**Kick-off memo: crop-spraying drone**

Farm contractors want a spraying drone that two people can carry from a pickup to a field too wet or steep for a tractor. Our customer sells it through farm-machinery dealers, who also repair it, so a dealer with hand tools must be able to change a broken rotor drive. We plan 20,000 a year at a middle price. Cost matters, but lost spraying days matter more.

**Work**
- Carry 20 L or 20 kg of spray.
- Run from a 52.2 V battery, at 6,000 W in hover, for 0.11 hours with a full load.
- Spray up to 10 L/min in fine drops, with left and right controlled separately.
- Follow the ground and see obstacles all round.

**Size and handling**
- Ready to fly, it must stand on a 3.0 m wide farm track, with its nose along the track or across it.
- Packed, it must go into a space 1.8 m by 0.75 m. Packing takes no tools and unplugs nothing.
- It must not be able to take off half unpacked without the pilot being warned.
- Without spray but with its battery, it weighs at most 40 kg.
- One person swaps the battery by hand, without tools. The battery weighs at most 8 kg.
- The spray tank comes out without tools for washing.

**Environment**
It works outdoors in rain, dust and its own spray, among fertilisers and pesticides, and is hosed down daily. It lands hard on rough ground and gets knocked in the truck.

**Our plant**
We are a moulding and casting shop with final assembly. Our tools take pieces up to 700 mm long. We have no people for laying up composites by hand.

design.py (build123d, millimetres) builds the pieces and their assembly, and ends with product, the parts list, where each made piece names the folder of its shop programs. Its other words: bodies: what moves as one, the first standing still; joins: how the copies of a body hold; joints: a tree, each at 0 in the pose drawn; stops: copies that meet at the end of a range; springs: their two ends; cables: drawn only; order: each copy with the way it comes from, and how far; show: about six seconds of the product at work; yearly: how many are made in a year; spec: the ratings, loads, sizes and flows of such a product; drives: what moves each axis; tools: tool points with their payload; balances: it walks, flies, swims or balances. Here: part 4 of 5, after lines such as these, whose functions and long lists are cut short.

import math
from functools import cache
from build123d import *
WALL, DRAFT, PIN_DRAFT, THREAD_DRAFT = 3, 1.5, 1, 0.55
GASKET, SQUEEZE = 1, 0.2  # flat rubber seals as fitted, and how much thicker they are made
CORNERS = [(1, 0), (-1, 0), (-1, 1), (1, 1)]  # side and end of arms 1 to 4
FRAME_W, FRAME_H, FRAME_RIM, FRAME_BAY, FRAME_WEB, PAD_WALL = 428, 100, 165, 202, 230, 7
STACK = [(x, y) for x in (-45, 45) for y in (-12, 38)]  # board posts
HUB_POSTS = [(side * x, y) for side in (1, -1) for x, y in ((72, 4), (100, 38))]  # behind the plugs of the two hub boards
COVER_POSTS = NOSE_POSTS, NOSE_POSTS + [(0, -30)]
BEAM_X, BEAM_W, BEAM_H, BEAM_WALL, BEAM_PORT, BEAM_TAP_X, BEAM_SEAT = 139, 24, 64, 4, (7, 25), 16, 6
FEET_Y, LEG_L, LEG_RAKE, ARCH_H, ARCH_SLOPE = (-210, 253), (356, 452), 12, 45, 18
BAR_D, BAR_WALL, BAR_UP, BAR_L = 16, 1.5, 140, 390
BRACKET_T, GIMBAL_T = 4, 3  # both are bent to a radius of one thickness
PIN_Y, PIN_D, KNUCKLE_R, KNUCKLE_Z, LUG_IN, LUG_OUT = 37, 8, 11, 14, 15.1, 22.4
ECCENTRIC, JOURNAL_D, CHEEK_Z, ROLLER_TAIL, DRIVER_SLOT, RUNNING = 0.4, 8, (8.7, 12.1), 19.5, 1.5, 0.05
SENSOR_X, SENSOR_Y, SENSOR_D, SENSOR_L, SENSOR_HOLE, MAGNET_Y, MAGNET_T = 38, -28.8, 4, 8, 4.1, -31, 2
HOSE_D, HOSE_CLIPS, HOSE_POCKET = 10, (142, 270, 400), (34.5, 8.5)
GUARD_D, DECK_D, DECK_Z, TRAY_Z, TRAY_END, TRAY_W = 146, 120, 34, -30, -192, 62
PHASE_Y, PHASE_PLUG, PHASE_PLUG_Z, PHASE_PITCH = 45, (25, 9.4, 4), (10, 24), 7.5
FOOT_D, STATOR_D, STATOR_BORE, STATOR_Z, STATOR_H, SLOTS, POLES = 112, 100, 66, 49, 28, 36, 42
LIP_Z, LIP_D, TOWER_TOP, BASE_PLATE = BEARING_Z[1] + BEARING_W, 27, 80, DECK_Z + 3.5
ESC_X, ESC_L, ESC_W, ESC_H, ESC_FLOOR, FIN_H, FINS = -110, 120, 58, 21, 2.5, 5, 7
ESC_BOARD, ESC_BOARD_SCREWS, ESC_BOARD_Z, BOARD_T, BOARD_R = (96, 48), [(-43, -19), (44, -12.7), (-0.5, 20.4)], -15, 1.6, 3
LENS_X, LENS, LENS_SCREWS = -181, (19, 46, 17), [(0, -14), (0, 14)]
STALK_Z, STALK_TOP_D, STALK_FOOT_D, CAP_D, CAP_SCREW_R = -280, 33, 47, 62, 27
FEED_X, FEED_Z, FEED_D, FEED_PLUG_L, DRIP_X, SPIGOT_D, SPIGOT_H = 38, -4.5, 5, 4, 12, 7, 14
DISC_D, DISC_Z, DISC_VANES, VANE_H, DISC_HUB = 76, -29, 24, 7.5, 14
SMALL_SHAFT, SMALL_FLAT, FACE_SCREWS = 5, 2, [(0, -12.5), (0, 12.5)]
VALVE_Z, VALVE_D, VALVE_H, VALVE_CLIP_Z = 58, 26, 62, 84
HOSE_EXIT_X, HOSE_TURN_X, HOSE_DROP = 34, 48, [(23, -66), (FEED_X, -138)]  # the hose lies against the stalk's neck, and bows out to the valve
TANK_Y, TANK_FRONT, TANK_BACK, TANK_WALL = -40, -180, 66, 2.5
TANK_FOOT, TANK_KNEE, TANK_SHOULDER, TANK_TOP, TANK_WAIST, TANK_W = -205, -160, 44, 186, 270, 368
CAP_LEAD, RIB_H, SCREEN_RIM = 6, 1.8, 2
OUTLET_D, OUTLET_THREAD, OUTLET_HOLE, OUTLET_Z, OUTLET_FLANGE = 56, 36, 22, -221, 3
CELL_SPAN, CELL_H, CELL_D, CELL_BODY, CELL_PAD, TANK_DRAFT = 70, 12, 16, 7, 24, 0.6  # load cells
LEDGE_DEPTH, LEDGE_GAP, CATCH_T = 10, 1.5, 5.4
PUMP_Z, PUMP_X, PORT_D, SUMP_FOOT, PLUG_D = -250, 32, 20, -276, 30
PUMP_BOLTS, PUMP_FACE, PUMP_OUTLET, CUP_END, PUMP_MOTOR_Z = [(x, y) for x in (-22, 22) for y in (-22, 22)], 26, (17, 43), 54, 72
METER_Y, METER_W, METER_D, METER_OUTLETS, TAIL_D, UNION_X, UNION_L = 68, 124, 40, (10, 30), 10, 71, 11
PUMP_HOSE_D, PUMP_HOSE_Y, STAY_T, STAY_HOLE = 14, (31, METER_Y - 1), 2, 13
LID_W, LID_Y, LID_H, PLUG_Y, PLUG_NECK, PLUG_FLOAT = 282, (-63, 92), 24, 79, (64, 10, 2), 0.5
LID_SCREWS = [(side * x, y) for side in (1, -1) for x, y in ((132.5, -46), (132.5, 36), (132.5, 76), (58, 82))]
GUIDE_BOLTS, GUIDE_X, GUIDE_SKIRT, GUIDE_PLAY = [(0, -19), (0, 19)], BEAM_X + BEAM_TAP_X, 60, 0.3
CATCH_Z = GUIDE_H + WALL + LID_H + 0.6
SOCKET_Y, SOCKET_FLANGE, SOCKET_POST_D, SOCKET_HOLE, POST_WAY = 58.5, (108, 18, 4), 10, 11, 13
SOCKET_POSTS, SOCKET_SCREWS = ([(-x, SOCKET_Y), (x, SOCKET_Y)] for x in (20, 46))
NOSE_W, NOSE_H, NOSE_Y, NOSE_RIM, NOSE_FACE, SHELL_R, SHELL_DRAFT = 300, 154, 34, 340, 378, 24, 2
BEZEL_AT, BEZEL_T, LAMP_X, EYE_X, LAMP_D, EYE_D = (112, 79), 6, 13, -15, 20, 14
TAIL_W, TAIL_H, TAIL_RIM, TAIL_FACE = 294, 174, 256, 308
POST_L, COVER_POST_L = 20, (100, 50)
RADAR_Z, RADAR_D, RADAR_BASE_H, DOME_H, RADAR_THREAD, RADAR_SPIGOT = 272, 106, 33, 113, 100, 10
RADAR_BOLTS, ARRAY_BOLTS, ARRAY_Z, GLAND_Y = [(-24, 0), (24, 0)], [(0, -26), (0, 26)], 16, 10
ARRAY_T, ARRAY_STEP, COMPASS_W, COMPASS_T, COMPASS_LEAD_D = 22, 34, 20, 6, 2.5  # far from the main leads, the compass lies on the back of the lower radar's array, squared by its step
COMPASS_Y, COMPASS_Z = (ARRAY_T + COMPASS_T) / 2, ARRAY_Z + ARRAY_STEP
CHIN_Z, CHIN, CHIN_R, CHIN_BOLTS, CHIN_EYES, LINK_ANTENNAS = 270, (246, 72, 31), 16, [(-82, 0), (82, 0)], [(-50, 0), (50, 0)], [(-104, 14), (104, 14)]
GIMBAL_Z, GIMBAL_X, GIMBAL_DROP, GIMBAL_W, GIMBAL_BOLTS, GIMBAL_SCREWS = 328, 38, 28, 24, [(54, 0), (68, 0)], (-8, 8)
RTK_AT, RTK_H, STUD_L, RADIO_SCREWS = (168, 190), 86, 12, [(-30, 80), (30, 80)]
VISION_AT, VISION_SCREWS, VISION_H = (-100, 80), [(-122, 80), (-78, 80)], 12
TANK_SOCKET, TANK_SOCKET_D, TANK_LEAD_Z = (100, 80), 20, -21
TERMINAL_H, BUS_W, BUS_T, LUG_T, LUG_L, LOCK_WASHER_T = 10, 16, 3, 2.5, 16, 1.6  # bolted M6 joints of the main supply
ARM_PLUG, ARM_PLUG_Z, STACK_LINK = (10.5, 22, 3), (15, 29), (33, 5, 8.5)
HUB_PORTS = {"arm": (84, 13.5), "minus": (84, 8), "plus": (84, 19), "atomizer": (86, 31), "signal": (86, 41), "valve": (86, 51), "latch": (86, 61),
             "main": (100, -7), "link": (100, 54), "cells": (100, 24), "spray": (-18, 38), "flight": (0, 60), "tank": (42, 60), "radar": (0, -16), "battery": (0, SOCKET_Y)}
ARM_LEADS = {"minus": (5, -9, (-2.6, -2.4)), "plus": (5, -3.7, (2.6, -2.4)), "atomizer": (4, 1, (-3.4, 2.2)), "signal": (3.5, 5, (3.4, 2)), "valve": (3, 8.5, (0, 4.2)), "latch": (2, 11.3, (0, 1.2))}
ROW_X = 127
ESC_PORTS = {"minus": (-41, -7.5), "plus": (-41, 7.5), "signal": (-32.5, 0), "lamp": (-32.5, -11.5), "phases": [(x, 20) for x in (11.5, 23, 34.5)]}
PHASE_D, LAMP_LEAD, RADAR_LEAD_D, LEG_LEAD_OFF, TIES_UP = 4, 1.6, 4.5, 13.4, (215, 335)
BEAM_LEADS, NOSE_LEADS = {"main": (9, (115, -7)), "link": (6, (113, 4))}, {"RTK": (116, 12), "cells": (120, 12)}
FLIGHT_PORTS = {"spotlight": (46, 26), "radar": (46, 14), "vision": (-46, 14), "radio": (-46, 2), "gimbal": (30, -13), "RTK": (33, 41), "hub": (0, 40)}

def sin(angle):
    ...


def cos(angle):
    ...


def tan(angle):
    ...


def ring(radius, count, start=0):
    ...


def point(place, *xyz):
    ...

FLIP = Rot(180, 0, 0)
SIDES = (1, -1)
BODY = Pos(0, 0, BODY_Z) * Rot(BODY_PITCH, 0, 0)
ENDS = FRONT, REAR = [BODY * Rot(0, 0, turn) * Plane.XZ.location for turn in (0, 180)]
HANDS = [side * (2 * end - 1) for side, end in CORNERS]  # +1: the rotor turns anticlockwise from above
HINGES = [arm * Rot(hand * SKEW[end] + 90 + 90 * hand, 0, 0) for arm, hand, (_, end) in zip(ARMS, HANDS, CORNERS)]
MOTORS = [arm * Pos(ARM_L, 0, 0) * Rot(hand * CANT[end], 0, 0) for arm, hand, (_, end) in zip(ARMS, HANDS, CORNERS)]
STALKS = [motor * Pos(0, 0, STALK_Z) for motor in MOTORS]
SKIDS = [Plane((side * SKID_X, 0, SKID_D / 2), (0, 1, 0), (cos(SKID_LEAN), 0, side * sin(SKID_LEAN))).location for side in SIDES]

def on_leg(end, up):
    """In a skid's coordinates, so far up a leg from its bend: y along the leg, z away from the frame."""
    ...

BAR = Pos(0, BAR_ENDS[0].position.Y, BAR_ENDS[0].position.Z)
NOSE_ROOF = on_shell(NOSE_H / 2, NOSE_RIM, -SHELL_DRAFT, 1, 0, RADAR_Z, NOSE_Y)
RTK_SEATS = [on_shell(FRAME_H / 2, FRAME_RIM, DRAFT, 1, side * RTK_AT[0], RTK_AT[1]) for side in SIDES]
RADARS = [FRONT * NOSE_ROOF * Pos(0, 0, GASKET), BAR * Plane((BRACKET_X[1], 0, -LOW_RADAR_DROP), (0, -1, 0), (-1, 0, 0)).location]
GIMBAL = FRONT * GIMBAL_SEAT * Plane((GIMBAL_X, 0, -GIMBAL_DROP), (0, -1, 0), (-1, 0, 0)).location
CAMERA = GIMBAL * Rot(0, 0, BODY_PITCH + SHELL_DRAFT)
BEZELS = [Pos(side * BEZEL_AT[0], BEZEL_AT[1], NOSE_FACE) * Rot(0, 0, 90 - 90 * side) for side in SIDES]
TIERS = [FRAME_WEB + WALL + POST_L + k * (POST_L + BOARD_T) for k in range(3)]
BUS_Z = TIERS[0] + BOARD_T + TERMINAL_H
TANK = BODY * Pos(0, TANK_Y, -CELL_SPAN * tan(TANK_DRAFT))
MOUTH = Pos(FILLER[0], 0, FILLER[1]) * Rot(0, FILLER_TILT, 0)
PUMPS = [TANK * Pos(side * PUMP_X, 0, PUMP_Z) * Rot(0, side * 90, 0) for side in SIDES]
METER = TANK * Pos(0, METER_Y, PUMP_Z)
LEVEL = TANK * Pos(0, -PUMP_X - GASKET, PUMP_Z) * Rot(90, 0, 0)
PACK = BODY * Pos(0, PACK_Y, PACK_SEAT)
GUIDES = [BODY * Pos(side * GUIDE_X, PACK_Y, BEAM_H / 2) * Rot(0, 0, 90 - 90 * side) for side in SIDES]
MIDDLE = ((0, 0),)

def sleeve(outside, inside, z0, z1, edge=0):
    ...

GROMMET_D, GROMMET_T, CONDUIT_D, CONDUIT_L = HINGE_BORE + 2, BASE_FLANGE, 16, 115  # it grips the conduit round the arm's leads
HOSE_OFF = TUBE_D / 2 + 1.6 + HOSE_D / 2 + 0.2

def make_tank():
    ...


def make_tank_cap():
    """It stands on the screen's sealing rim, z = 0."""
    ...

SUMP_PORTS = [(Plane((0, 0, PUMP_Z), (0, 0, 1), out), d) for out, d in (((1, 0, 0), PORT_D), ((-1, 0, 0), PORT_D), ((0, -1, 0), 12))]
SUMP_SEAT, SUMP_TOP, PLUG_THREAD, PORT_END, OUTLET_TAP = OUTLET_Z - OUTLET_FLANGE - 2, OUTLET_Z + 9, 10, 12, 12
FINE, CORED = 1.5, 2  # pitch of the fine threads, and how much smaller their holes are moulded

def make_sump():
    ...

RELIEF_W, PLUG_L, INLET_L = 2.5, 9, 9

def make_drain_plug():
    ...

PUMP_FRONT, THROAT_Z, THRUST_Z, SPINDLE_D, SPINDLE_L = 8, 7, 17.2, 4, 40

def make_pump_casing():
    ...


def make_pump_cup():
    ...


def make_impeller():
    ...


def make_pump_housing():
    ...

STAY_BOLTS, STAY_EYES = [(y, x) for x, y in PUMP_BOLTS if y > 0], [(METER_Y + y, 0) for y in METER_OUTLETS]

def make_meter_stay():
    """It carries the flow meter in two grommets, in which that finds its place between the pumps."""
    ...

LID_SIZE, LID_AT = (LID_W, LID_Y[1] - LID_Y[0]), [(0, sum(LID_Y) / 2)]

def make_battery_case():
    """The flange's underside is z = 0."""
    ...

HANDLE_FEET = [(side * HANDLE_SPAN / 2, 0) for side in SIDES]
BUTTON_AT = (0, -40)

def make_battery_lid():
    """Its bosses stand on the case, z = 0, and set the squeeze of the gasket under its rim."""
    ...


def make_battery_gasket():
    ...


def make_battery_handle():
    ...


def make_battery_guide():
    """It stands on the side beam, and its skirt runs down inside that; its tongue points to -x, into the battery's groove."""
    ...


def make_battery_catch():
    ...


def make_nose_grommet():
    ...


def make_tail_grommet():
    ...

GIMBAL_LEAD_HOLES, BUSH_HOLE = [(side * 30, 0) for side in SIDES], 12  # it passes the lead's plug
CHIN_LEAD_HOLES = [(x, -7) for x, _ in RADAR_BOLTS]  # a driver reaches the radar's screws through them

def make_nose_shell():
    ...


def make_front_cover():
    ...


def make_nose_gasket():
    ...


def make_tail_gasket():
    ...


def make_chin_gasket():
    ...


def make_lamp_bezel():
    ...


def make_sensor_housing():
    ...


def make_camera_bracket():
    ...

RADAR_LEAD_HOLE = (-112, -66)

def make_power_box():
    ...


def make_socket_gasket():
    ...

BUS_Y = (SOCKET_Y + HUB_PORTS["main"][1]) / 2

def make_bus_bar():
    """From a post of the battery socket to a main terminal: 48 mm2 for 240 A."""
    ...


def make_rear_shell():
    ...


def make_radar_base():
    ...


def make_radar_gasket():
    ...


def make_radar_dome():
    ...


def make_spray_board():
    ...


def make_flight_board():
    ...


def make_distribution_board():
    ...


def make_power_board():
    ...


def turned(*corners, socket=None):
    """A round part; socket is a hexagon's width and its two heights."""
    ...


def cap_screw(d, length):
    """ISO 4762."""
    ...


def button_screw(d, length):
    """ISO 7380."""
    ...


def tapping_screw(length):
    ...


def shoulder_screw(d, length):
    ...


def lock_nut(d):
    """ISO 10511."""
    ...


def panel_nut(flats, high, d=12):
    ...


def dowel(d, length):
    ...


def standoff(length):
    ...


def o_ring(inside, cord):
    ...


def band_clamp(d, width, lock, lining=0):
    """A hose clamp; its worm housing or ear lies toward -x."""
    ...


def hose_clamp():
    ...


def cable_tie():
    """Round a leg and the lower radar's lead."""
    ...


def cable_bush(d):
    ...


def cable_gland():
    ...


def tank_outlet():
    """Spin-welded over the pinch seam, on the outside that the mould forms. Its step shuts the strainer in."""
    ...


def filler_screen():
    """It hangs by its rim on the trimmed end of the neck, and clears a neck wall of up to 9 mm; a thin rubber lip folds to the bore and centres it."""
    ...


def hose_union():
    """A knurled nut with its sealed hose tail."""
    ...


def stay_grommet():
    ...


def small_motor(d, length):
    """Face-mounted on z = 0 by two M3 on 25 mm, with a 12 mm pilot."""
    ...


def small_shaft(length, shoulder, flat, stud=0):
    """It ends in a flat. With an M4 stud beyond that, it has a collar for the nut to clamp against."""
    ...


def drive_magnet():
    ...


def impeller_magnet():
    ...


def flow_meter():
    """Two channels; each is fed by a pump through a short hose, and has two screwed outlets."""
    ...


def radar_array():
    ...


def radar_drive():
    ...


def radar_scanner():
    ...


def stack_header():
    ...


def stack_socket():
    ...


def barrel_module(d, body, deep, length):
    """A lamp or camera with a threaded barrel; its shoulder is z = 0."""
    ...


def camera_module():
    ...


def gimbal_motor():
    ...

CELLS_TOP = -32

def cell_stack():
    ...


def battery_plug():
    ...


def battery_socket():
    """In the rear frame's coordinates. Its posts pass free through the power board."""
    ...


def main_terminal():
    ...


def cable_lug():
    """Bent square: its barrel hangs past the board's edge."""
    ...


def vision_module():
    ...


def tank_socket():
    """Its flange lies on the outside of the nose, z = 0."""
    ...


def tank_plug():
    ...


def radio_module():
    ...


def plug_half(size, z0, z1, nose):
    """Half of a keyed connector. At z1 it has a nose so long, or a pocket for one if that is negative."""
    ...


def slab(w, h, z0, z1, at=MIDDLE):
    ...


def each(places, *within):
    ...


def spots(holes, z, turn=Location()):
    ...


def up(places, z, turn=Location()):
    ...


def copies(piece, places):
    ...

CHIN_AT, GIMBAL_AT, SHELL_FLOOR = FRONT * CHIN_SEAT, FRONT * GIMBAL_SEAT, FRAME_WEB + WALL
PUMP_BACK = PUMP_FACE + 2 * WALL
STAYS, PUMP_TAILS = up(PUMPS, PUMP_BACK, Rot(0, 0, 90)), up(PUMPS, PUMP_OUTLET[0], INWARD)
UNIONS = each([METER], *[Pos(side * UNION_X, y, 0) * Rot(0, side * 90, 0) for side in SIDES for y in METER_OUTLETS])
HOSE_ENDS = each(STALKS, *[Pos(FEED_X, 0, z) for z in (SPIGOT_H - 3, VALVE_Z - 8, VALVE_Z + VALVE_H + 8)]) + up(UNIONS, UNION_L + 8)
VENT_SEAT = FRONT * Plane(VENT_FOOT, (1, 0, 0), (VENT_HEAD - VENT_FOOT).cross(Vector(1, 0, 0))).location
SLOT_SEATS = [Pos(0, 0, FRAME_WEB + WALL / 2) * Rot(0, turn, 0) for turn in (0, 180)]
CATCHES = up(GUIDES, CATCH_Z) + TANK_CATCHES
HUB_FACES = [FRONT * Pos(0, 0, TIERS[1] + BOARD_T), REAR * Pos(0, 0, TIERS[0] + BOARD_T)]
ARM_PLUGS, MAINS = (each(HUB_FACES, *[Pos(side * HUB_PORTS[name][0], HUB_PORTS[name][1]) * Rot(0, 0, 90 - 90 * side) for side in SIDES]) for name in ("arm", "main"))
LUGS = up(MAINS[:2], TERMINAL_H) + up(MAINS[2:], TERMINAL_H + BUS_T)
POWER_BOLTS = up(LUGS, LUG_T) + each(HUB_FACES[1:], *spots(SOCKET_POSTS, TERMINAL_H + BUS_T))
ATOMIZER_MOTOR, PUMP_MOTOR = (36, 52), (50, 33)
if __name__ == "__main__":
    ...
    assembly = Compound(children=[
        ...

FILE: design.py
        TANK * make_tank(),  # Tank-1
        TANK * MOUTH * filler_screen(),  # Filler screen-1
        TANK * MOUTH * Pos(0, 0, SCREEN_RIM) * make_tank_cap(),  # Tank cap-1
        TANK * MOUTH * Pos(0, 0, SCREEN_RIM + 8) * turned((3.5, -9), (6, -9), (6, 0), (8.5, 0), (8.5, 5, 2), (3.5, 5)),  # Cap vent-1
        TANK * MOUTH * Pos(0, 0, SCREEN_RIM + 5) * FLIP * panel_nut(17, 5),  # Vent nut-1
        TANK * Pos(0, 0, OUTLET_Z - OUTLET_FLANGE) * tank_outlet(),  # Tank outlet-1
        TANK * make_sump(),  # Sump-1
        TANK * Pos(0, 0, SUMP_SEAT) * sleeve(48, OUTLET_THREAD + 0.2, 0, 2.4),  # Sump seal-1
        TANK * Pos(0, 0, SUMP_FOOT - GASKET) * make_drain_plug(),  # Drain plug-1
        TANK * Pos(0, 0, SUMP_FOOT) * sleeve(PLUG_D + 8, PLUG_D + 0.2, 0, -GASKET - SQUEEZE),  # Plug seal-1
        TANK * Pos(0, 0, SUMP_FOOT - GASKET) * sleeve(23.6, 22.4, 0, 50),  # Outlet strainer-1
        LEVEL * turned((0, -16), (6, -16), (6, 0), (9, 0), (9, 18, 2), (0, 18)),  # Level sensor-1
        LEVEL * sleeve(18, 12.2, 0, -GASKET - SQUEEZE),  # Sensor seal-1
        *copies(make_pump_casing(), PUMPS),  # Pump casing
        *copies(panel_nut(26, 5, PORT_D), PUMPS),  # Port nut
        *copies(sleeve(8, SPINDLE_D + 0.1, THRUST_Z, THRUST_Z + 1), PUMPS),  # Thrust washer
        *copies(o_ring(47, 2), up(PUMPS, PUMP_FACE - 0.75)),  # Pump O-ring
        *copies(make_impeller(), PUMPS),  # Pump impeller
        *copies(impeller_magnet(), PUMPS),  # Impeller magnet
        *copies(dowel(SPINDLE_D, SPINDLE_L), up(PUMPS, CUP_END - SPINDLE_L)),  # Pump spindle
        *copies(make_pump_cup(), PUMPS),  # Pump cup
        *copies(make_pump_housing(), PUMPS),  # Pump housing
        *copies(tapping_screw(13), each(PUMPS, *spots(PUMP_BOLTS[0::2], PUMP_BACK))),  # Pump screw
        *copies(tapping_screw(16), each(PUMPS, *spots(PUMP_BOLTS[1::2], PUMP_BACK + STAY_T))),  # Stay screw
        *copies(small_motor(*PUMP_MOTOR), up(PUMPS, PUMP_MOTOR_Z)),  # Pump motor
        *copies(small_shaft(PUMP_MOTOR[1], -6, 9), up(PUMPS, PUMP_MOTOR_Z)),  # Pump motor shaft
        *copies(drive_magnet(), PUMPS),  # Drive magnet
        *copies(cap_screw(3, 8), each(PUMPS, *spots(FACE_SCREWS, PUMP_MOTOR_Z - WALL, FLIP))),  # Pump motor screw
        METER * flow_meter(),  # Flow meter-1
        *copies(make_meter_stay(), STAYS),  # Meter stay
        *copies(stay_grommet(), each(STAYS, *spots(STAY_EYES, 0))),  # Stay grommet
        *copies(sleeve(PUMP_HOSE_D, TAIL_D - 0.5, *PUMP_HOSE_Y), PUMP_TAILS),  # Pump hose
        *copies(band_clamp(PUMP_HOSE_D - 0.4, 6, (3, 6)), each(PUMP_TAILS, Pos(0, 0, PUMP_HOSE_Y[0] + 6), Pos(0, 0, PUMP_HOSE_Y[1] - 6))),  # Pump hose clamp
        *copies(hose_union(), UNIONS),  # Hose union
        *copies(hose_clamp(), HOSE_ENDS),  # Hose clamp
        *copies(make_battery_guide(), GUIDES),  # Battery guide
        *copies(button_screw(4, 10), each(GUIDES, *spots(GUIDE_BOLTS, 4))),  # Guide screw, thread lock
        *copies(sleeve(5, 4, 0, -8), up(GUIDES, CATCH_Z)),  # Guide insert
        *copies(make_battery_catch(), up(GUIDES, CATCH_Z)),  # Battery catch
        *copies(sleeve(10, 5.3, 0, 0.5), up(CATCHES, CATCH_T)),  # Catch washer
        *copies(shoulder_screw(5, 6), CATCHES),  # Catch screw, thread lock
        PACK * make_battery_case(),  # Battery case-1
        PACK * cell_stack(),  # Battery cells-1
        PACK * slab(170, 84, CELLS_TOP, CELLS_TOP + 14),  # Battery protection module-1
        PACK * Pos(0, PLUG_Y, 0) * battery_plug(),  # Battery plug-1
        PACK * Pos(*LID_AT[0], WALL) * make_battery_gasket(),  # Battery gasket-1
        PACK * Pos(0, 0, WALL) * make_battery_lid(),  # Battery lid-1
        *copies(tapping_screw(13), each([PACK], *spots(LID_SCREWS, 0, FLIP))),  # Lid screw
        PACK * Pos(0, 0, WALL + LID_H) * make_battery_handle(),  # Battery handle-1
        *copies(sleeve(8, 4.1, 0, 1), each([PACK], *spots(HANDLE_FEET, LID_H, FLIP))),  # Handle seal
        *copies(button_screw(4, 10), each([PACK], *spots(HANDLE_FEET, LID_H - 1, FLIP))),  # Handle screw
        PACK * Pos(*BUTTON_AT, WALL + LID_H) * turned((0, -16), (6, -16), (6, 0), (8, 0), (7, 1.5), (4.5, 1.5), (4.5, 2.5), (0, 2.5)),  # Power button-1
        PACK * Pos(*BUTTON_AT, LID_H) * FLIP * panel_nut(14, 2),  # Button nut-1
        FRONT * make_nose_shell(),  # Nose shell-1
        *copies(make_nose_grommet(), each([FRONT], *SLOT_SEATS)),  # Nose grommet
        *copies(make_tail_grommet(), each([REAR], *SLOT_SEATS)),  # Tail grommet
        *copies(cable_bush(3), each([GIMBAL_AT], *spots(GIMBAL_LEAD_HOLES, 0, FLIP))),  # Camera grommet
        REAR * Pos(*RADAR_LEAD_HOLE, FRAME_WEB) * FLIP * cable_bush(RADAR_LEAD_D),  # Radar grommet-1
        *copies(cable_tie(), [SKIDS[0] * on_leg(1, height) * Rot(90, 0, 0) for height in TIES_UP]),  # Cable tie
        FRONT * Pos(0, NOSE_Y, NOSE_RIM) * make_nose_gasket(),  # Nose gasket-1
        FRONT * make_front_cover(),  # Front cover-1
        VENT_SEAT * slab(138, 26, 0, 0.4, [(0, -18)]),  # Vent mesh-1
        *copies(make_lamp_bezel(), each([FRONT], *BEZELS)),  # Lamp bezel
        *copies(barrel_module(LAMP_D, 26, 16, WALL + BEZEL_T), each([FRONT], *each(BEZELS, Pos(LAMP_X, 0, -WALL)))),  # Spotlight

        *copies(barrel_module(EYE_D, 22, 12, WALL + BEZEL_T), each([FRONT], *each(BEZELS, Pos(EYE_X, 0, -WALL))) + each([CHIN_AT], *spots(CHIN_EYES, BEZEL_T - CHIN[2], FLIP))),  # Stereo camera
        *copies(standoff(POST_L), each(ENDS, *spots(STACK, SHELL_FLOOR)) + each([FRONT], *spots(STACK, TIERS[0] + BOARD_T)) + each([REAR], *spots(HUB_POSTS, SHELL_FLOOR))),  # Board post
        *copies(standoff(2 * POST_L), each([FRONT], *spots(HUB_POSTS, SHELL_FLOOR + BOARD_T))),  # Hub post
        *copies(turned((0, -8), (2, -8), (2, 0), (4.5, 0), (4.5, POST_L), (2, POST_L), (2, POST_L - 10), (0, POST_L - 10)), each([FRONT], *spots(STACK, TIERS[1] + BOARD_T))),  # Board damper
        FRONT * Pos(0, 0, TIERS[0]) * make_spray_board(),  # Spray board-1
        FRONT * Pos(0, 0, TIERS[1]) * make_distribution_board(),  # Distribution board-1
        FRONT * Pos(0, 0, TIERS[2]) * make_flight_board(),  # Flight controller board-1
        REAR * Pos(0, 0, TIERS[0]) * make_power_board(),  # Power board-1
        *copies(button_screw(4, 10), each([FRONT], *spots(STACK, TIERS[2] + BOARD_T)) + each(HUB_FACES, *spots(HUB_POSTS, 0)) + each(HUB_FACES[1:], *spots(STACK, 0))),  # Board screw
        FRONT * Pos(*HUB_PORTS["spray"], TIERS[0] + BOARD_T) * stack_header(),  # Stack header-1
        FRONT * Pos(*HUB_PORTS["spray"], TIERS[0] + BOARD_T) * stack_socket(),  # Stack socket-1
        *copies(plug_half(ARM_PLUG, 0, ARM_PLUG_Z[0], -9), ARM_PLUGS),  # Arm power socket
        *copies(plug_half(ARM_PLUG, *ARM_PLUG_Z[::-1], 8.5), ARM_PLUGS),  # Arm power plug
        *copies(main_terminal(), MAINS),  # Main terminal
        *copies(make_bus_bar(), [REAR * Pos(0, BUS_Y, BUS_Z + BUS_T / 2) * Rot(0, turn, 0) for turn in (0, 180)]),  # Bus bar
        *copies(cable_lug(), LUGS),  # Cable lug
        *copies(sleeve(11.8, 6.1, 0, LOCK_WASHER_T), POWER_BOLTS),  # Terminal washer
        *copies(cap_screw(6, 12), up(POWER_BOLTS[:2] + POWER_BOLTS[4:], LOCK_WASHER_T)),  # Terminal screw
        *copies(cap_screw(6, 16), up(POWER_BOLTS[2:4], LOCK_WASHER_T)),  # Bus screw
        FRONT * Pos(0, 0, SHELL_FLOOR) * vision_module(),  # Vision processor-1
        FRONT * Pos(*TANK_SOCKET, FRAME_WEB) * tank_socket(),  # Tank socket-1
        FRONT * Pos(*TANK_SOCKET, SHELL_FLOOR) * panel_nut(24, 4, TANK_SOCKET_D),  # Socket nut-1
        FRONT * Pos(*TANK_SOCKET, FRAME_WEB) * tank_plug(),  # Tank plug-1
        FRONT * Pos(0, 0, SHELL_FLOOR) * radio_module(),  # Radio module-1
        *copies(button_screw(4, 10), each([FRONT], *spots(RADIO_SCREWS, FRAME_WEB, FLIP))),  # Radio screw
        *copies(button_screw(4, 10), each([FRONT], *spots(VISION_SCREWS, FRAME_WEB, FLIP))),  # Vision screw
        *copies(standoff(COVER_POST_L[0]), each([FRONT], *spots(COVER_POSTS[0], SHELL_FLOOR))),  # Front cover post
        *copies(standoff(COVER_POST_L[1]), each([REAR], *spots(COVER_POSTS[1], SHELL_FLOOR))),  # Rear cover post
        *copies(button_screw(4, 10), [at for end, posts, length in zip(ENDS, COVER_POSTS, COVER_POST_L) for at in each([end], *spots(posts, SHELL_FLOOR + length + WALL))]),  # Cover screw
        CHIN_AT * FLIP * make_chin_gasket(),  # Chin gasket-1
        CHIN_AT * make_sensor_housing(),  # Sensor housing-1
        *copies(button_screw(4, 16), each([CHIN_AT], *spots(CHIN_BOLTS, -4, FLIP))),  # Chin screw
        *copies(button_screw(4, 12), each([GIMBAL_AT], *spots(GIMBAL_BOLTS, -GIMBAL_T, FLIP))),  # Camera bracket screw
        *copies(lock_nut(4), each([CHIN_AT], *spots(CHIN_BOLTS, WALL)) + each([GIMBAL_AT], *spots(GIMBAL_BOLTS, WALL))),  # Chin nut
        *copies(turned((0, -STUD_L), (3, -STUD_L), (3, 0), (6, 0), (6, 14), (5, 16), (4, 66, 3), (0, 66)), each([CHIN_AT], *spots(LINK_ANTENNAS, -CHIN[2], FLIP))),  # Link antenna
        GIMBAL_AT * make_camera_bracket(),  # Camera bracket-1
        GIMBAL * gimbal_motor(),  # Gimbal motor-1
        CAMERA * FLIP * small_shaft(9, -17, 7),  # Gimbal motor shaft-1
        *copies(cap_screw(3, 8), each([GIMBAL], *spots([(0, z) for z in GIMBAL_SCREWS], -GIMBAL_T, FLIP))),  # Gimbal screw
        CAMERA * camera_module(),  # Camera-1
        FRONT * NOSE_ROOF * make_radar_gasket(),  # Radar gasket-1
        *copies(make_radar_base(), RADARS),  # Radar base
        RADARS[0] * Pos(0, 0, ARRAY_Z) * radar_drive(),  # Radar motor-1
        RADARS[0] * Pos(0, 0, ARRAY_Z) * radar_scanner(),  # Radar scanner-1
        RADARS[1] * Pos(0, 0, ARRAY_Z) * radar_array(),  # Radar array-1
        RADARS[1] * slab(COMPASS_W, COMPASS_T, COMPASS_Z, COMPASS_Z + COMPASS_W, [(0, COMPASS_Y)]),  # Compass-1
        *copies(button_screw(4, 10), each(RADARS, *spots(ARRAY_BOLTS, ARRAY_Z + WALL))),  # Array screw
        *copies(o_ring(96, 2), up(RADARS, RADAR_BASE_H + RELIEF_W / 2)),  # Dome O-ring
        *copies(make_radar_dome(), up(RADARS, RADAR_BASE_H)),  # Radar dome
        *copies(cable_gland(), each(RADARS, Pos(0, GLAND_Y, 0) * FLIP)),  # Radar gland
        *copies(button_screw(4, 10), [at for radar, wall in zip(RADARS, (WALL + GASKET, BRACKET_T)) for at in each([radar], *spots(RADAR_BOLTS, -wall, FLIP))]),  # Radar screw
        REAR * make_power_box(),  # Power box-1
        REAR * Pos(0, 0, TAIL_RIM) * make_tail_gasket(),  # Tail gasket-1
        REAR * make_rear_shell(),  # Rear shell-1
        REAR * battery_socket(),  # Battery socket-1
        REAR * Pos(0, SOCKET_Y, FRAME_WEB - GASKET) * make_socket_gasket(),  # Socket gasket-1
        *copies(button_screw(4, 20), each([REAR], *spots(SOCKET_SCREWS, SHELL_FLOOR))),  # Socket screw
        *copies(turned((0, -STUD_L), (3, -STUD_L), (3, 0), (11, 0), (10, 18), (14, 24), (13, RTK_H, 5), (0, RTK_H)), each([REAR], *RTK_SEATS)),  # RTK antenna
        *copies(lock_nut(6), up(each([REAR], *RTK_SEATS), -WALL, FLIP)),  # Antenna nut
    ])


# ---------------------------------------------------------------- harness and hoses
BLACK_LEAD, RED_LEAD = "black rubber", "#b0241c plastic"
# Over the fold the leads run in a slit corrugated conduit, which the grommet holds and which slides in the tube, so that none can bow out between the joint's faces.
# Behind it each lead lies in three loose turns from this angle: 100 mm of slack, of which folding takes 86.
SLACK, SLACK_R, SLACK_FROM, SLACK_STEP = {"minus": -108, "plus": -36, "atomizer": 180, "signal": 36, "valve": 108}, 15.5, -520, 21


def via(place, *points, body="frame"):
    return [(body, point(place, *xyz)) for xyz in points]


def cable(d, corners, finish=BLACK_LEAD):
    """Straight runs between the corners, joined by bends of a little over three diameters."""
    runs = [(b - a).normalized() for (_, a), (_, b) in zip(corners, corners[1:])]
    through = [(*corners[0], runs[0])]
    for (body, at), before, after in zip(corners[1:], runs, runs[1:]):
        half = before.get_angle(after) / 2
        reach = max(3.2 * d * tan(half), d / 2)
        middle = at + (after - before) * reach * tan(half / 2) / (2 * sin(half) or 1)
        through += [(body, at - before * reach, before), *[(body, middle, (before + after).normalized())] * (half > 20), (body, at + after * reach, after)]
    return {"d": d, "finish": finish, "through": [[body, list(at), list(heading)] for body, at, heading in [*through, (*corners[-1], runs[-1])]]}


def plug_in(port, face, rise, side=1):
    """The last two corners of a lead that comes down on a board."""
    return [(side * port[0], port[1], face + rise), (side * port[0], port[1], face)]


def arm_harness(k):
    side, end = CORNERS[k]
    arm, top, across, face = f"arm {k + 1}", -HANDS[k], -HANDS[k], TIERS[1 - end] + BOARD_T
    esc_face = TRAY_Z - GASKET + ESC_BOARD_Z + BOARD_T
    tips = {name: [(-240, y, z), (ESC_X + x, y, z), (ESC_X + x, y, esc_face)] for name, z in (("minus", -5), ("plus", -5), ("signal", -3)) for x, y in [ESC_PORTS[name]]}
    tips["atomizer"] = [(-240, 0, 4), (0, 0, 4), (0, 0, STALK_Z + ATOMIZER_MOTOR[1])]
    tips["valve"] = [(-240, 8.5, 6), (HOSE_TURN_X - 5, 8.5, 6), *[(x, 8.5, z) for x, z in HOSE_DROP], (FEED_X, 11, STALK_Z + VALVE_Z + VALVE_H - 9.5)]
    leads = [cable(CONDUIT_D, via(HINGES[k], (-12, 0, 0)) + via(HINGES[k], (CONDUIT_L, 0, 0), body=arm), "black plastic")]
    for name, (d, y, (aside, above)) in ARM_LEADS.items():
        plug, rise = (face + ARM_PLUG_Z[1], 16.5) if name in ("minus", "plus") else (face, 32)
        body = via(ENDS[end], *plug_in(HUB_PORTS[name], plug, rise, across)[::-1], (across * ROW_X, y, plug + rise), (across * ROW_X, y, 206), (across * 164, y + 3 * (2 * end - 1), 187))
        fold = via(HINGES[k], (-16, aside, top * above)) + via(HINGES[k], (CONDUIT_L + 4, aside, top * above), body=arm)
        if name == "latch":  # its slack is a hairpin
            leads.append(cable(d, body + fold + via(HINGES[k], (CONDUIT_L + 16, aside, top * above), (CONDUIT_L + 16, -13, 0), (SENSOR_X, -13, 0), (SENSOR_X, SENSOR_Y + SENSOR_L, 0), body=arm)))
        else:
            turns = [(SLACK_FROM + n * SLACK_STEP, *ring(SLACK_R, 4, SLACK[name])[n % 4]) for n in range(13)]
            leads.append(cable(d, body + fold + via(MOTORS[k], *turns, *tips[name], body=arm), RED_LEAD if name == "plus" else BLACK_LEAD))
    for n, (x, y) in enumerate(ESC_PORTS["phases"]):
        z, pole = -5.5 - 4.5 * n, PHASE_PITCH * (n - 1)
        leads += [cable(PHASE_D, via(MOTORS[k], (ESC_X + x, y, esc_face), (ESC_X + x, y + 2.5, z), (-52, 24.5, z), (-34, PHASE_Y - 1, z), (pole, PHASE_Y, z), (pole, PHASE_Y, PHASE_PLUG_Z[0]), body=arm)),
                  cable(PHASE_D, via(MOTORS[k], (pole, PHASE_Y, BASE_PLATE + 1.5), (pole, PHASE_Y, STATOR_Z - 4), body=arm))]
    x, y = ESC_PORTS["lamp"]
    leads.append(cable(LAMP_LEAD, via(MOTORS[k], (ESC_X + x, y, esc_face), (ESC_X + x, y, -19.5), (-158, y, -20), (LENS_X, 0, -22), (LENS_X, 0, TRAY_Z), body=arm)))
    return leads


def hoses(k):
    side, end = CORNERS[k]
    arm, top, out, outlet = f"arm {k + 1}", -HANDS[k], 2 * end - 1, TANK_Y + METER_Y + METER_OUTLETS[end]
    flank = side * (TANK_WAIST / 2 + 9)
    climb = via(METER, (side * (UNION_X + UNION_L + 4), METER_OUTLETS[end], 0), (side * 122, METER_OUTLETS[end], 0)) + via(BODY, (flank, outlet, -165), (flank + side * 6, outlet + out * 50, -72))
    fold = via(HINGES[k], (-50, 72, -top * 46), (-22, PIN_Y + 4, -top * 46)) + via(HINGES[k], (30, PIN_Y - 6, -top * 42), (90, HOSE_OFF, -top * 4), (HOSE_CLIPS[0] - 30, HOSE_OFF, 0), (HOSE_CLIPS[-1] + 15, HOSE_OFF, 0), body=arm)
    over = [(x, top * 27 * cos(angle), 27 * sin(angle)) for x, angle in ((-200, 30), (-160, 60))] + [(-120, 0, 25.4), (HOSE_TURN_X, 0, 25.6), *[(x, 0, z) for x, z in HOSE_DROP], (FEED_X, 0, STALK_Z + VALVE_Z + VALVE_H + 4)]
    return [cable(HOSE_D, climb + fold + via(MOTORS[k], *over, body=arm)), cable(HOSE_D, via(STALKS[k], (FEED_X, 0, VALVE_Z - 4), (FEED_X, 0, 6), body=arm))]


def through_beam(side, end, name, y):
    """From the face of a hub board, round its edge and into a side beam."""
    across, face, (x, hole) = side * (1 - 2 * end), TIERS[1 - end] + BOARD_T, BEAM_LEADS[name][1]
    lug, plug = [(across * x, hole, face + TERMINAL_H + end * BUS_T - LUG_L)], [*plug_in(HUB_PORTS[name], face, 23, across)[::-1], (across * x, hole, face + 23)]
    return via(ENDS[end], *(lug if name == "main" else plug), (across * x, hole, 324 - x), (across * 147, y, 177))


def body_harness():
    flight, hub, vision = TIERS[2] + BOARD_T, TIERS[1] + BOARD_T, SHELL_FLOOR + VISION_H
    eyes = [(VISION_AT[0] + x, VISION_AT[1] - 6) for x in range(24, -25, -12)]  # the vision processor's sockets
    leads = [*[cable(2, via(FRONT * Pos(0, row, 0), *plug_in(HUB_PORTS["flight"], hub, flight + 20 - hub)[::-1], *plug_in(FLIGHT_PORTS["hub"], flight, 20))) for row in SIDES],  # a flat lead for each row of pins, slack for the dampers
             cable(3, via(FRONT, *plug_in(eyes[1], vision, flight + 36 - vision)[::-1], *plug_in(FLIGHT_PORTS["vision"], flight, 36))),
             cable(7, via(FRONT, (*TANK_SOCKET, FRAME_WEB + 12), (*TANK_SOCKET, hub + 42), *plug_in(HUB_PORTS["tank"], hub, 42)))]
    for n, side in enumerate(SIDES):
        rtk, weigh = ((side * x, y) for x, y in NOSE_LEADS.values())
        for (name, (d, _)), y, finish in zip(BEAM_LEADS.items(), (-7, 4), ((RED_LEAD, BLACK_LEAD)[n], BLACK_LEAD)):
            leads.append(cable(d, through_beam(side, 0, name, y) + through_beam(side, 1, name, y)[::-1], finish))
        leads.append(cable(2.5, via(REAR * RTK_SEATS[1 - n], (0, 0, -STUD_L), (0, 0, -20)) + via(REAR, (-side * 157, 27, 169), (-side * 155, 15, 152)) +
                           via(FRONT, (side * 150, 14, 176), (*rtk, 214), (*rtk, flight + 30), *plug_in(FLIGHT_PORTS["RTK"], flight, 30, side))))
        cell, lead_z = side * GUIDE_X, BEAM_H / 2 + 2
        leads.append(cable(2.5, via(BODY, (cell, TANK_Y + CELL_SPAN - CELL_D / 2, lead_z), (cell, TANK_Y - CELL_SPAN + CELL_D / 2, lead_z))))
        leads.append(cable(2.5, via(FRONT, (cell, lead_z, CELL_SPAN - TANK_Y + CELL_D / 2), (cell, lead_z + 4, 168), (side * 126, lead_z + 4, 196), (*weigh, 210), (*weigh, hub + 14), *plug_in(HUB_PORTS["cells"], hub, 14, side))))
        x = side * (BEZEL_AT[0] + LAMP_X)
        leads.append(cable(2.5, via(FRONT, (x, BEZEL_AT[1], NOSE_FACE - WALL - 16), (x, BEZEL_AT[1], NOSE_RIM + 5), *plug_in(FLIGHT_PORTS["spotlight"], flight, 40, side))))
        x = side * (BEZEL_AT[0] + EYE_X)
        leads.append(cable(2.5, via(FRONT, (x, BEZEL_AT[1], NOSE_FACE - WALL - 12), (x, BEZEL_AT[1], NOSE_RIM + 12), *plug_in(eyes[2 + 2 * n], vision, 95))))
        x, y = CHIN_LEAD_HOLES[1 - n]
        eye_z, port = BEZEL_T - CHIN[2] + 6, eyes[3 * n]
        leads.append(cable(2.5, via(CHIN_AT, (side * (CHIN_EYES[1][0] - 11), 0, eye_z), (x, y - 3, eye_z), (x, y - 3, 12 - 3 * n)) +
                           via(FRONT, (-80 - 5 * n, -29 - 3 * n, vision + 18), (-80 - 5 * n, 48, vision + 18), *plug_in(port, vision, 18))))
        mast = LINK_ANTENNAS[1 - n]
        leads.append(cable(2, via(CHIN_AT, (*mast, STUD_L - CHIN[2]), (*mast, -7), (side * 40, 14, -7), (x, y + 3, -7), (x, y + 3, 10)) +
                           via(FRONT, (x, -30, 239), (side * 62, -30, 239), (side * 62, RADIO_SCREWS[0][1], 239), (side * 38, RADIO_SCREWS[0][1], 239))))
    tank_ends = [via(TANK, (side * 122, -58, PUMP_Z), (side * 122, -PUMP_MOTOR[0] / 2, PUMP_Z)) for side in SIDES]
    tank_ends += [via(TANK, (-40, -42, -217), (-40, METER_Y + METER_D / 2, -217), (-40, METER_Y + METER_D / 2, PUMP_Z + 17)), via(LEVEL, (0, 0, 48), (0, 0, 18))]
    for x, d, tank_end in zip((7, -7, 2, -2), (4.5, 4.5, 3.5, 3), tank_ends):  # from the tank's plug down its corner to both pumps, the meter and the level sensor
        y, z = TANK_SOCKET[1] - x, FRAME_WEB + TANK_LEAD_Z
        leads.append(cable(d, via(FRONT, (TANK_SOCKET[0] - TANK_SOCKET_D / 2 - 6, y, z), (66, y, z), (34, y, 186), (x - 120, y, 186), (0.7 * x - 130, TANK_KNEE + 4, 0.7 * x + 175), (x - 120, -222, 130 + x)) + tank_end))
    to_board = lambda side: via(GIMBAL_AT, (side * GIMBAL_LEAD_HOLES[0][0], 0, 8)) + via(FRONT, *plug_in(FLIGHT_PORTS["gimbal"], flight, GIMBAL_Z - flight, side))
    leads += [cable(3, via(GIMBAL_AT, (*GIMBAL_LEAD_HOLES[0], 14 - GIMBAL_DROP)) + to_board(1)),
              cable(2.8, via(GIMBAL_AT, (-20.9, 0, -GIMBAL_DROP), body="camera") + via(GIMBAL_AT, (*GIMBAL_LEAD_HOLES[1], -GIMBAL_DROP)) + to_board(-1)),
              cable(3, via(FRONT, (-30, 76, SHELL_FLOOR + 12), (-30, 76, flight + 20), *plug_in(FLIGHT_PORTS["radio"], flight, 20))),
              cable(RADAR_LEAD_D, via(RADARS[0], (0, GLAND_Y, ARRAY_Z), (0, GLAND_Y, -34)) + via(FRONT, (0, 74, flight + 25), *plug_in(FLIGHT_PORTS["radar"], flight, 25)))]
    x, y = RADAR_LEAD_HOLE
    branch, rim = (RADAR_LEAD_D / 2, GLAND_Y, ARRAY_Z - COMPASS_LEAD_D / 2), (28, 28)  # the compass lead branches off at the radar's plug and goes round the array's foot
    leg = [corner for height, off in ((BAR_UP + 45, 0), (TIES_UP[1] + 8, 0), (LEG_L[1] - 85, 2)) for corner in via(SKIDS[0] * on_leg(1, height), (0, 0, LEG_LEAD_OFF + off))]
    leads += [cable(RADAR_LEAD_D, via(RADARS[1], (0, GLAND_Y, ARRAY_Z), (0, GLAND_Y, -36)) + via(BAR, (134, 14, -6)) + leg + via(REAR, (x - 27, y - 40, 212), (x, y, 212), (x, y, 272), *plug_in(HUB_PORTS["radar"], TIERS[0] + BOARD_T, 22))),
              cable(COMPASS_LEAD_D, via(RADARS[1], branch, (*rim, ARRAY_Z - 5), (*rim, RADAR_BASE_H), *[(out, COMPASS_Y, COMPASS_Z + COMPASS_W / 2) for out in (rim[0], COMPASS_W / 2)])),
              cable(3, via(REAR, (*HUB_PORTS["battery"], FRAME_WEB), (*HUB_PORTS["battery"], TIERS[0])))]
    return leads


def battery_harness():
    module, loop = CELLS_TOP + 14, 10
    leads = [cable(2, via(PACK, (*BUTTON_AT, WALL + LID_H - 16), (*BUTTON_AT, module), body="battery"))]
    for (x, _), side, finish in zip(SOCKET_POSTS[::-1], SIDES, (RED_LEAD, BLACK_LEAD)):
        leads += [cable(8, via(PACK, (side * 104, -30, CELLS_TOP), (side * 104, -30, loop), (side * 48, -30, loop), (side * 48, -30, module), body="battery"), finish),
                  cable(8, via(PACK, (x, 34, module), (x, 34, loop), (x, PLUG_Y - 8.5, loop), body="battery"), finish)]
    return leads


CABLES = [*[lead for k in range(4) for lead in arm_harness(k) + hoses(k)], *body_harness(), *battery_harness()]


# ---------------------------------------------------------------- product
BLACK, GREY, CAST, STEEL = "#1b1c20 plastic", "#7d868c plastic", "#24252a paint", "stainless steel"
A380, NYLON, BLEND, FILLED_PP, SHEET_ALLOY = "aluminium A380", "PA6-GF30", "PC-ABS", "PP-GF30", "aluminium 5052-H32"
MADE = {
    (A380, CAST): ["Front frame", "Rear frame", "Hinge base", "Arm socket", "Latch lever", "Controller case", "Motor base", "Motor bell", "Radar base", "Leg clamp"],
    (NYLON, BLACK): ["Latch trigger", "Tee half", "Tee cap", "Bar clamp", "Arm clip", "Propeller blade CCW", "Propeller blade CW", "Battery guide", "Battery catch", "Tank catch", "Pump housing"],
    (NYLON, "#303238 plastic"): ["Motor mount", "Motor tray", "Atomizer stalk"],
    (BLEND, "#48515a plastic"): ["Nose shell", "Front cover"],
    (BLEND, GREY): ["Power box", "Rear shell"],
    (BLEND, BLACK): ["Lamp bezel", "Sensor housing"],
    ("PC-ABS V0", "#303238 plastic"): ["Battery case", "Battery lid"],
    ("ASA", "#9096a0 plastic"): ["Radar dome"],
    (FILLED_PP, BLACK): ["Sump", "Pump casing", "Pump cup", "Feed cap", "Feed plug"],
    ("PP", BLACK): ["Tank cap", "Drain plug"],
    ("PPS-GF40", BLACK): ["Pump impeller"],
    ("acetal (POM)", BLACK): ["Atomizer disc", "Disc cover", "Hose clip"],
    ("HDPE", "#d9d6cc plastic"): ["Tank"],
    ("aluminium 6063-T6", "black anodised"): ["Left beam", "Right beam", "Crossbar"],
    ("aluminium 6061-T6", "black anodised"): ["Rotor hub", "Clamp plate", "Battery handle", "Mount sleeve"],
    ("aluminium 6061-T6", "black paint"): ["Skid"],
    ("aluminium 6061-T6", "aluminium"): ["Inner spacer", "Leg liner", "Skid sleeve"],
    (SHEET_ALLOY, "black anodised"): ["Fan cover", "Radar bracket", "Camera bracket", "Meter stay", "Skid tail"],
    ("copper", "nickel"): ["Bus bar"],
    ("stainless steel 303", STEEL): ["Motor shaft"],
    ("stainless steel 420", STEEL): ["Latch roller"],
    ("alloy steel 42CrMo4", "nickel"): ["Roller pin"],
    ("stainless spring steel 301", STEEL): ["Latch spring", "Trigger spring"],
    ("rubber EPDM", "black rubber"): ["Clip liner", "Stalk sleeve", "Valve clip", "Arm grommet", "Nose grommet", "Tail grommet", "Controller gasket", "Radar gasket", "Socket gasket"],
    ("foam", "black rubber"): ["Nose gasket", "Tail gasket", "Chin gasket", "Battery gasket"],
    ("FR4", "green"): ["Controller board", "Spray board", "Distribution board", "Flight controller board", "Power board"],
}
STANDARD = {  # machine screws without thread lock or lock nut have a locking patch, and the bearings have seals
    "ISO4762 M6x25": ["Beam screw"], "ISO4762 M6x16": ["Bus screw"], "ISO4762 M6x12": ["Retainer screw, thread lock", "Terminal screw"], "ISO4762 M5x50": ["Mount screw, thread lock"], "ISO4762 M5x40": ["Hub screw, thread lock", "Skid screw"],
    "ISO4762 M5x35": ["Leg screw, thread lock"], "ISO4762 M5x12": ["Hinge screw, thread lock"], "ISO4762 M3x8": ["Atomizer motor screw", "Pump motor screw", "Gimbal screw"], "ISO4762 M3x6": ["Controller board screw"],
    "ISO7380 M5x8": ["Tube screw, thread lock"], "ISO7380 M4x20": ["Socket screw"], "ISO7380 M4x16": ["Tee screw", "Bracket screw", "Chin screw"], "ISO7380 M4x12": ["Camera bracket screw"],
    "ISO7380 M4x10": ["Clip screw, thread lock", "Guide screw, thread lock", "Handle screw", "Board screw", "Radio screw", "Vision screw", "Cover screw", "Array screw", "Radar screw"],
    "TAPPING 2.9x9.5": ["Lens screw", "Feed cap screw"], "TAPPING 2.9x13": ["Pump screw", "Lid screw"], "TAPPING 2.9x16": ["Stay screw"], "TAPPING 2.9x32": ["Controller screw"],
    "ISO7089 M5": ["Mount washer"], "ISO7089 M4": ["Disc washer"], "ISO2338 3x24": ["Trigger pin"],
    "ISO10511 M4": ["Tee nut", "Bracket nut", "Chin nut", "Disc nut"], "ISO7040 M5": ["Roller nut", "Skid nut"], "ISO7040 M6": ["Hinge nut", "Antenna nut"],
    "BEARING 6002": ["Bearing outer ring", "Bearing inner ring"], "MAGNET 4x2": ["Sensor magnet"],
}


def thread(male, d, z0, z1, at=MIDDLE, pitch=None):
    return [{"male": male, "d": d, "pitch": pitch or {3: 0.5, 4: 0.7, 6: 1}[d], "from": [x, y, z0], "to": [x, y, z1]} for x, y in at]


def unit(name, material, finish, grams, *threads):
    return {"bought": name, "material": material, "finish": finish, "grams": grams, **({"threads": sum(threads, [])} if threads else {})}


ROTOR_MOTOR = "frameless brushless outrunner motor 10028, 59 KV, 52 V 4600 W, sensorless"
DISC_MOTOR = "sealed brushless motor 36 x 52, 52 V 150 W, with driver and two ball bearings"
WET_MOTOR = "sealed brushless pump motor 50 x 33, 52 V 150 W, 9000 rpm, with driver and two ball bearings"
TILT_MOTOR = "brushless gimbal motor 2804, 12 V 5 W, with magnetic encoder and driver"
SCANNING_RADAR = "all-round scanning radar 24 GHz, 12 V 14 W: phased array on a brushless motor, 900 rpm, with two ball bearings, encoder, driver and rotary coupler"
UNITS = {
    "Arm tube A": unit("roll-wrapped carbon tube 40 x 36, cut and drilled", "carbon fibre", BLACK, 240),
    "Arm tube B": unit("roll-wrapped carbon tube 40 x 36, cut and drilled to the other hand", "carbon fibre", BLACK, 240),
    "Hinge bush": unit("flanged plain bush 8 x 10 x 10, flange 15, plastic", "filled pa6 with solid lubricant", "dark grey plastic", 0.55),
    "Hinge pin": unit("shoulder screw 8 x 45, M6, ISO 7379, stainless", STEEL, STEEL, 25, thread(True, 6, 0, -11)),
    "Pivot bolt, thread lock": unit("shoulder screw 8 x 20, M6, ISO 7379, stainless", STEEL, STEEL, 15, thread(True, 6, 0, -11)),
    "Catch screw, thread lock": unit("shoulder screw 5 x 6, M4, stainless", STEEL, STEEL, 3.5, thread(True, 4, 0, -8)),
    "Latch pin": unit("hardened dowel pin 6 m6 x 36, stainless, DIN 6325", "stainless steel 420, hardened", STEEL, 7.8),
    "Latch strike": unit("hardened dowel pin 8 m6 x 14, stainless, DIN 6325", "stainless steel 420, hardened", STEEL, 5.4),
    "Guide insert": {"bought": "INSERT M4x8"},
    "Friction washer": unit("thrust washer 8.4 x 16 x 1.2, PTFE on bronze", "bronze with PTFE face", "dark grey plastic", 1.3),
    "Pivot spring": unit("disc spring DIN 2093 B, 16 x 8.2 x 0.6, 410 N, free height 1.05, stainless", "stainless spring steel", STEEL, 0.7) | {"flexible": True},
    "Catch washer": unit("wave spring washer 5.3 x 10, free height 1.4, 25 N", "stainless spring steel", STEEL, 0.1),
    "Preload washer": unit("wave washer for bearing bore 32, free height 3, 50 N", "stainless spring steel", STEEL, 0.8),
    "Bearing circlip": unit("bore circlip DIN 472 32 x 1.2, groove 33.7 x 1.3", "stainless spring steel", STEEL, 2.2) | {"flexible": True},
    "Retainer washer": unit("large washer M6 x 20", STEEL, STEEL, 3.3),
    "Sleeve clamp": unit("worm-drive hose clamp 20 to 32 x 9, DIN 3017, stainless", STEEL, STEEL, 16),
    "Hose clamp": unit("ear hose clamp 10.5 x 5, stainless", STEEL, STEEL, 1),
    "Latch sensor": unit("potted Hall switch 4 x 8, 12 V, open collector, operates at 34 mT, releases at 24 mT", "epoxy", BLACK, 0.4),
    "Motor stator": unit(ROTOR_MOTOR, "silicon steel", "dark grey steel", 700),
    "Motor windings": unit(ROTOR_MOTOR, "copper", "copper", 55),
    "Motor rotor": unit(ROTOR_MOTOR, "steel with NdFeB magnets", "#3a3c44 paint", 370),
    "Motor socket": unit("sealed keyed motor socket, 3-pole 90 A", "PA6", BLACK, 7),
    "Motor plug": unit("sealed keyed motor plug, 3-pole 90 A", "PA6", BLACK, 7),
    "Arm power socket": unit("keyed board socket XT90, 2-pole 90 A", "PA6", "yellow plastic", 7),
    "Arm power plug": unit("keyed plug XT90, 2-pole 90 A", "PA6", "yellow plastic", 8),
    "Main terminal": unit("solder-in power terminal M6, 160 A, tinned", "brass", "nickel", 9, thread(False, 6, TERMINAL_H, 0)),
    "Cable lug": unit("crimp cable lug 25 mm2, M6, bent 90 degrees, tinned", "copper", "nickel", 13),
    "Terminal washer": unit("spring lock washer M6, DIN 127 B, 6.1 x 11.8 x 1.6", "stainless spring steel", STEEL, 0.8),
    "Stack header": unit("board stacking header 2 x 13, 2.54 mm, for boards 20 mm apart", "PA6", BLACK, 3),
    "Stack socket": unit("socket strip 2 x 13, 2.54 mm", "PA6", BLACK, 2),
    "Tank socket": unit("sealed keyed panel socket M20 x 1, 14-pole 5 A, with flange seal", "PA6", BLACK, 12, thread(True, TANK_SOCKET_D, 0, 12, pitch=1), thread(True, TANK_SOCKET_D - 2, -3, -13, pitch=1)),
    "Socket nut": unit("panel nut M20 x 1", "PA6", BLACK, 1, thread(False, TANK_SOCKET_D, 0, 4, pitch=1)),
    "Tank plug": unit("sealed keyed angle plug, 14-pole 5 A, with knurled ring M18 x 1", "PA6", BLACK, 16, thread(False, TANK_SOCKET_D - 2, -3, -13, pitch=1)),
    "Thermal pad": unit("self-adhesive insulating thermal pad 32 x 34 x 1.2, 5 W/mK", "silicone", "grey rubber", 3.5),
    "Arm lamp": unit("LED position lamp module 12 V 1 W", "aluminium", "white plastic", 2),
    "Atomizer motor": unit(DISC_MOTOR, "aluminium", "black anodised", 160, thread(False, 3, 0, 6, FACE_SCREWS)),
    "Atomizer motor shaft": unit(DISC_MOTOR, STEEL, STEEL, 13, thread(True, 4, DISC_Z + 0.5, DISC_Z - 7.5)),
    "Solenoid valve": unit("in-line solenoid valve 12 V 4 W, shut at rest, FKM, 7 mm tails", "PP", BLACK, 75),
    "Load cell": unit("sealed load cell 16 x 7, 50 kg, with overload stop, side load to 250 N, two M4 studs", STEEL, STEEL, 11, thread(True, 4, 0, -6), thread(True, 4, CELL_BODY, CELL_BODY + 3)),
    "Tank pad": unit("rubber-metal buffer 24 x 5.3, M4", "rubber EPDM", "black rubber", 5, thread(False, 4, 0, 3.5)),
    "Filler screen": unit("basket strainer 92 with sealing rim 110", "rubber EPDM on PP mesh", "white plastic", 30),
    "Cap vent": unit("breather valve M12 x 1.5, bore 7, with sealing lip", "PP", BLACK, 2, thread(True, 12, 0, -9, pitch=FINE)),
    "Vent nut": unit("lock nut M12 x 1.5", "PP", BLACK, 0.7, thread(False, 12, 0, 5, pitch=FINE)),
    "Outlet strainer": unit("mesh filter cartridge 23.6 x 50, 50 mesh", "stainless steel 316", STEEL, 8),
    "Tank outlet": unit("spin-weld tank outlet M36 x 1.5", "HDPE", BLACK, 11, thread(True, OUTLET_THREAD, 0, -11.5, pitch=FINE)),
    "Sump seal": unit("flat seal 48 x 36 x 2.4, FKM", "rubber FKM", "black rubber", 3.4),
    "Plug seal": unit("flat seal 38 x 30 x 1.2, FKM", "rubber FKM", "black rubber", 1),
    "Sensor seal": unit("flat seal 18 x 12 x 1.2, FKM", "rubber FKM", "black rubber", 0.3),
    "Port nut": unit("sealing lock nut M20 x 1.5 with PTFE ring", "PP", BLACK, 1.6, thread(False, PORT_D, 0, 5, pitch=FINE)),
    "Thrust washer": unit("ceramic thrust washer 4.1 x 8 x 1", "alumina ceramic", "white plastic", 0.15),
    "Pump O-ring": {"bought": "ORING 47x2", "material": "rubber FKM"},
    "Dome O-ring": {"bought": "ORING 96x2", "material": "rubber EPDM"},
    "Level sensor": unit("optical liquid level sensor M12 x 1, 12 V, open collector", "polysulfone", BLACK, 12, thread(True, 12, 0, -12, pitch=1)),
    "Pump spindle": unit("ceramic pump spindle 4 x 40", "alumina ceramic", "white plastic", 2),
    "Impeller magnet": unit("magnetic coupling 32, 0.25 N m", "NdFeB in PP", BLACK, 16),
    "Drive magnet": unit("magnetic coupling 32, 0.25 N m", "steel with NdFeB magnets", "nickel", 85),
    "Pump motor": unit(WET_MOTOR, "aluminium", "black anodised", 200, thread(False, 3, 0, 6, FACE_SCREWS)),
    "Pump motor shaft": unit(WET_MOTOR, STEEL, STEEL, 6),
    "Flow meter": unit("two-channel electromagnetic flow meter, 12 V, 12 L/min each, 10 mm tails, outlets M10 x 1", "PP", BLACK, 240,
                       [{"male": True, "d": TAIL_D, "pitch": 1, "from": [side * UNION_X, y, 0], "to": [side * (UNION_X + 8), y, 0]} for side in SIDES for y in METER_OUTLETS]),
    "Hose union": unit("hose tail 7 with knurled union nut M10 x 1 and FKM seal", "PP", BLACK, 2, thread(False, TAIL_D, 0, 8, pitch=1)),
    "Pump hose": unit("hose 9.5 x 14, 36 long", "rubber EPDM", "black rubber", 3.5),
    "Pump hose clamp": unit("ear hose clamp 14 x 6, stainless", STEEL, STEEL, 2),
    "Stay grommet": unit("rubber grommet for a 13 mm hole, bore 9.6, 2 mm panel", "rubber EPDM", "black rubber", 0.5),
    "Battery cells": unit("lithium pouch cell stack 14S, 52.2 V 15.5 Ah, with thermistor", "lithium polymer", "aluminium", 5100),
    "Battery protection module": unit("battery protection module BMS 14S 350 A with fuse, transistor switch and CAN", "aluminium", "black anodised", 380),
    "Battery plug": unit("sealed floating blade power plug 2-pole 350 A with CAN contacts", "PA6-GF30", BLACK, 70),
    "Battery socket": unit("blade power socket 2-pole 350 A with CAN contacts, flange and M6 posts", "PA6-GF30", BLACK, 120, thread(False, 6, BUS_Z, BUS_Z - 12, SOCKET_POSTS)),
    "Power button": unit("sealed push button M12 x 0.75", "PA6", BLACK, 4, thread(True, 12, 0, -12, pitch=0.75)),
    "Button nut": unit("panel nut M12 x 0.75", "brass", "nickel", 1.2, thread(False, 12, 0, 2, pitch=0.75)),
    "Handle seal": unit("bonded seal M4, 4.1 x 8 x 1, stainless with EPDM lip", STEEL, STEEL, 0.25),
    "Vent mesh": unit("self-adhesive water-repellent vent mesh 138 x 26", "PET", BLACK, 1),
    "Spotlight": unit("LED spotlight module 12 V 5 W, M20 x 1", "aluminium", "white plastic", 24, thread(True, LAMP_D, 0, WALL + BEZEL_T, pitch=1)),
    "Stereo camera": unit("sealed camera module 5 V 1 W, M14 x 1", "aluminium", "#aab4c0 plastic", 12, thread(True, EYE_D, 0, WALL + BEZEL_T, pitch=1)),
    "Board post": unit("hexagon standoff M4 x 20, male-female", "aluminium", "aluminium", 2.2, thread(True, 4, 0, -8), thread(False, 4, POST_L, POST_L - 10)),
    "Board damper": unit("vibration damping standoff M4 x 20, male-female", "stainless steel and silicone", "#3a6ea8 plastic", 3, thread(True, 4, 0, -8), thread(False, 4, POST_L, POST_L - 10)),
    **{name: unit(f"hexagon standoff M4 x {length}, male-female", "aluminium", "aluminium", length / 9, thread(True, 4, 0, -8), thread(False, 4, length, length - 10))
       for name, length in zip(("Front cover post", "Rear cover post", "Hub post"), (*COVER_POST_L, 2 * POST_L))},
    "Radio module": unit("video and control link radio module 2.4 and 5.8 GHz, 12 V 8 W", "aluminium", "black anodised", 70, thread(False, 4, 0, 9, RADIO_SCREWS)),
    "Vision processor": unit("stereo vision processor module, four camera ports, CAN, 12 V 5 W", "aluminium", "black anodised", 60, thread(False, 4, 0, 9, VISION_SCREWS)),

    "Link antenna": unit("stub antenna 2.4 and 5.8 GHz, M6 stud", "TPU over copper", BLACK, 10, thread(True, 6, 0, -STUD_L)),
    "RTK antenna": unit("helical RTK GNSS antenna, M6 stud", "ASA over copper", GREY, 32, thread(True, 6, 0, -STUD_L)),
    "Gimbal motor": unit(TILT_MOTOR, "aluminium", "black anodised", 32, thread(False, 3, 0, 6.5, [(0, z) for z in GIMBAL_SCREWS])),
    "Gimbal motor shaft": unit(TILT_MOTOR, STEEL, STEEL, 3),
    "Camera": unit("sealed 1080p camera module, 12 V 3 W", "aluminium", "black anodised", 60),
    "Radar array": unit("phased-array radar module 24 GHz, 12 V 12 W", "aluminium and FR4", "green", 190),
    "Compass": unit("potted three-axis compass module 20 x 20 x 6, CAN, 12 V 0.3 W", "epoxy", BLACK, 4),
    "Radar motor": unit(SCANNING_RADAR, "aluminium", "black anodised", 110),
    "Radar scanner": unit(SCANNING_RADAR, "aluminium and FR4", "green", 140),
    **{name: unit(f"rubber cable bush for a {BUSH_HOLE} mm hole, slit, bore {d}, 3 mm panel", "rubber EPDM", "black rubber", 0.6) for name, d in (("Camera grommet", 3), ("Radar grommet", RADAR_LEAD_D))},
    "Cable tie": unit("cable tie 4.8 x 120, weatherproof", "PA6", BLACK, 0.7),
    "Radar gland": unit("cable gland M12 x 1.5, 3 to 6.5 mm", "PA6", BLACK, 4, thread(True, 12, 0, -8, pitch=1.5)),
}
PIECES = {name: {"folder": name.lower().replace(" ", "_"), "material": material, "finish": finish} for (material, finish), names in MADE.items() for name in names}
PIECES |= {name: {"folder": "lamp_lens", "material": "PC", "finish": finish} for name, finish in (("Front lens", "#c0281e plastic"), ("Rear lens", "clear"))}
PIECES |= {name: {"bought": size, "finish": STEEL} for size, names in STANDARD.items() for name in names} | UNITS
PIECES["Hose clip"]["flexible"] = True


def port_thread(port, d):
    return {"male": False, "d": d, "pitch": FINE if d == PORT_D else 1, "from": list(port.offset(PUMP_X).origin), "to": list(port.offset(17).origin)}


PIECES["Sump"]["threads"] = [*thread(False, OUTLET_THREAD, SUMP_SEAT, SUMP_SEAT - OUTLET_TAP, pitch=FINE), *thread(False, PLUG_D, SUMP_FOOT, SUMP_FOOT + PLUG_THREAD, pitch=FINE),
                             *[port_thread(*port) for port in SUMP_PORTS]]
PIECES["Roller pin"]["threads"] = thread(True, 5, -ROLLER_TAIL, 1 - CHEEK_Z[1], pitch=0.8)
PIECES["Drain plug"]["threads"] = thread(True, PLUG_D, PLUG_L, RELIEF_W, pitch=FINE)
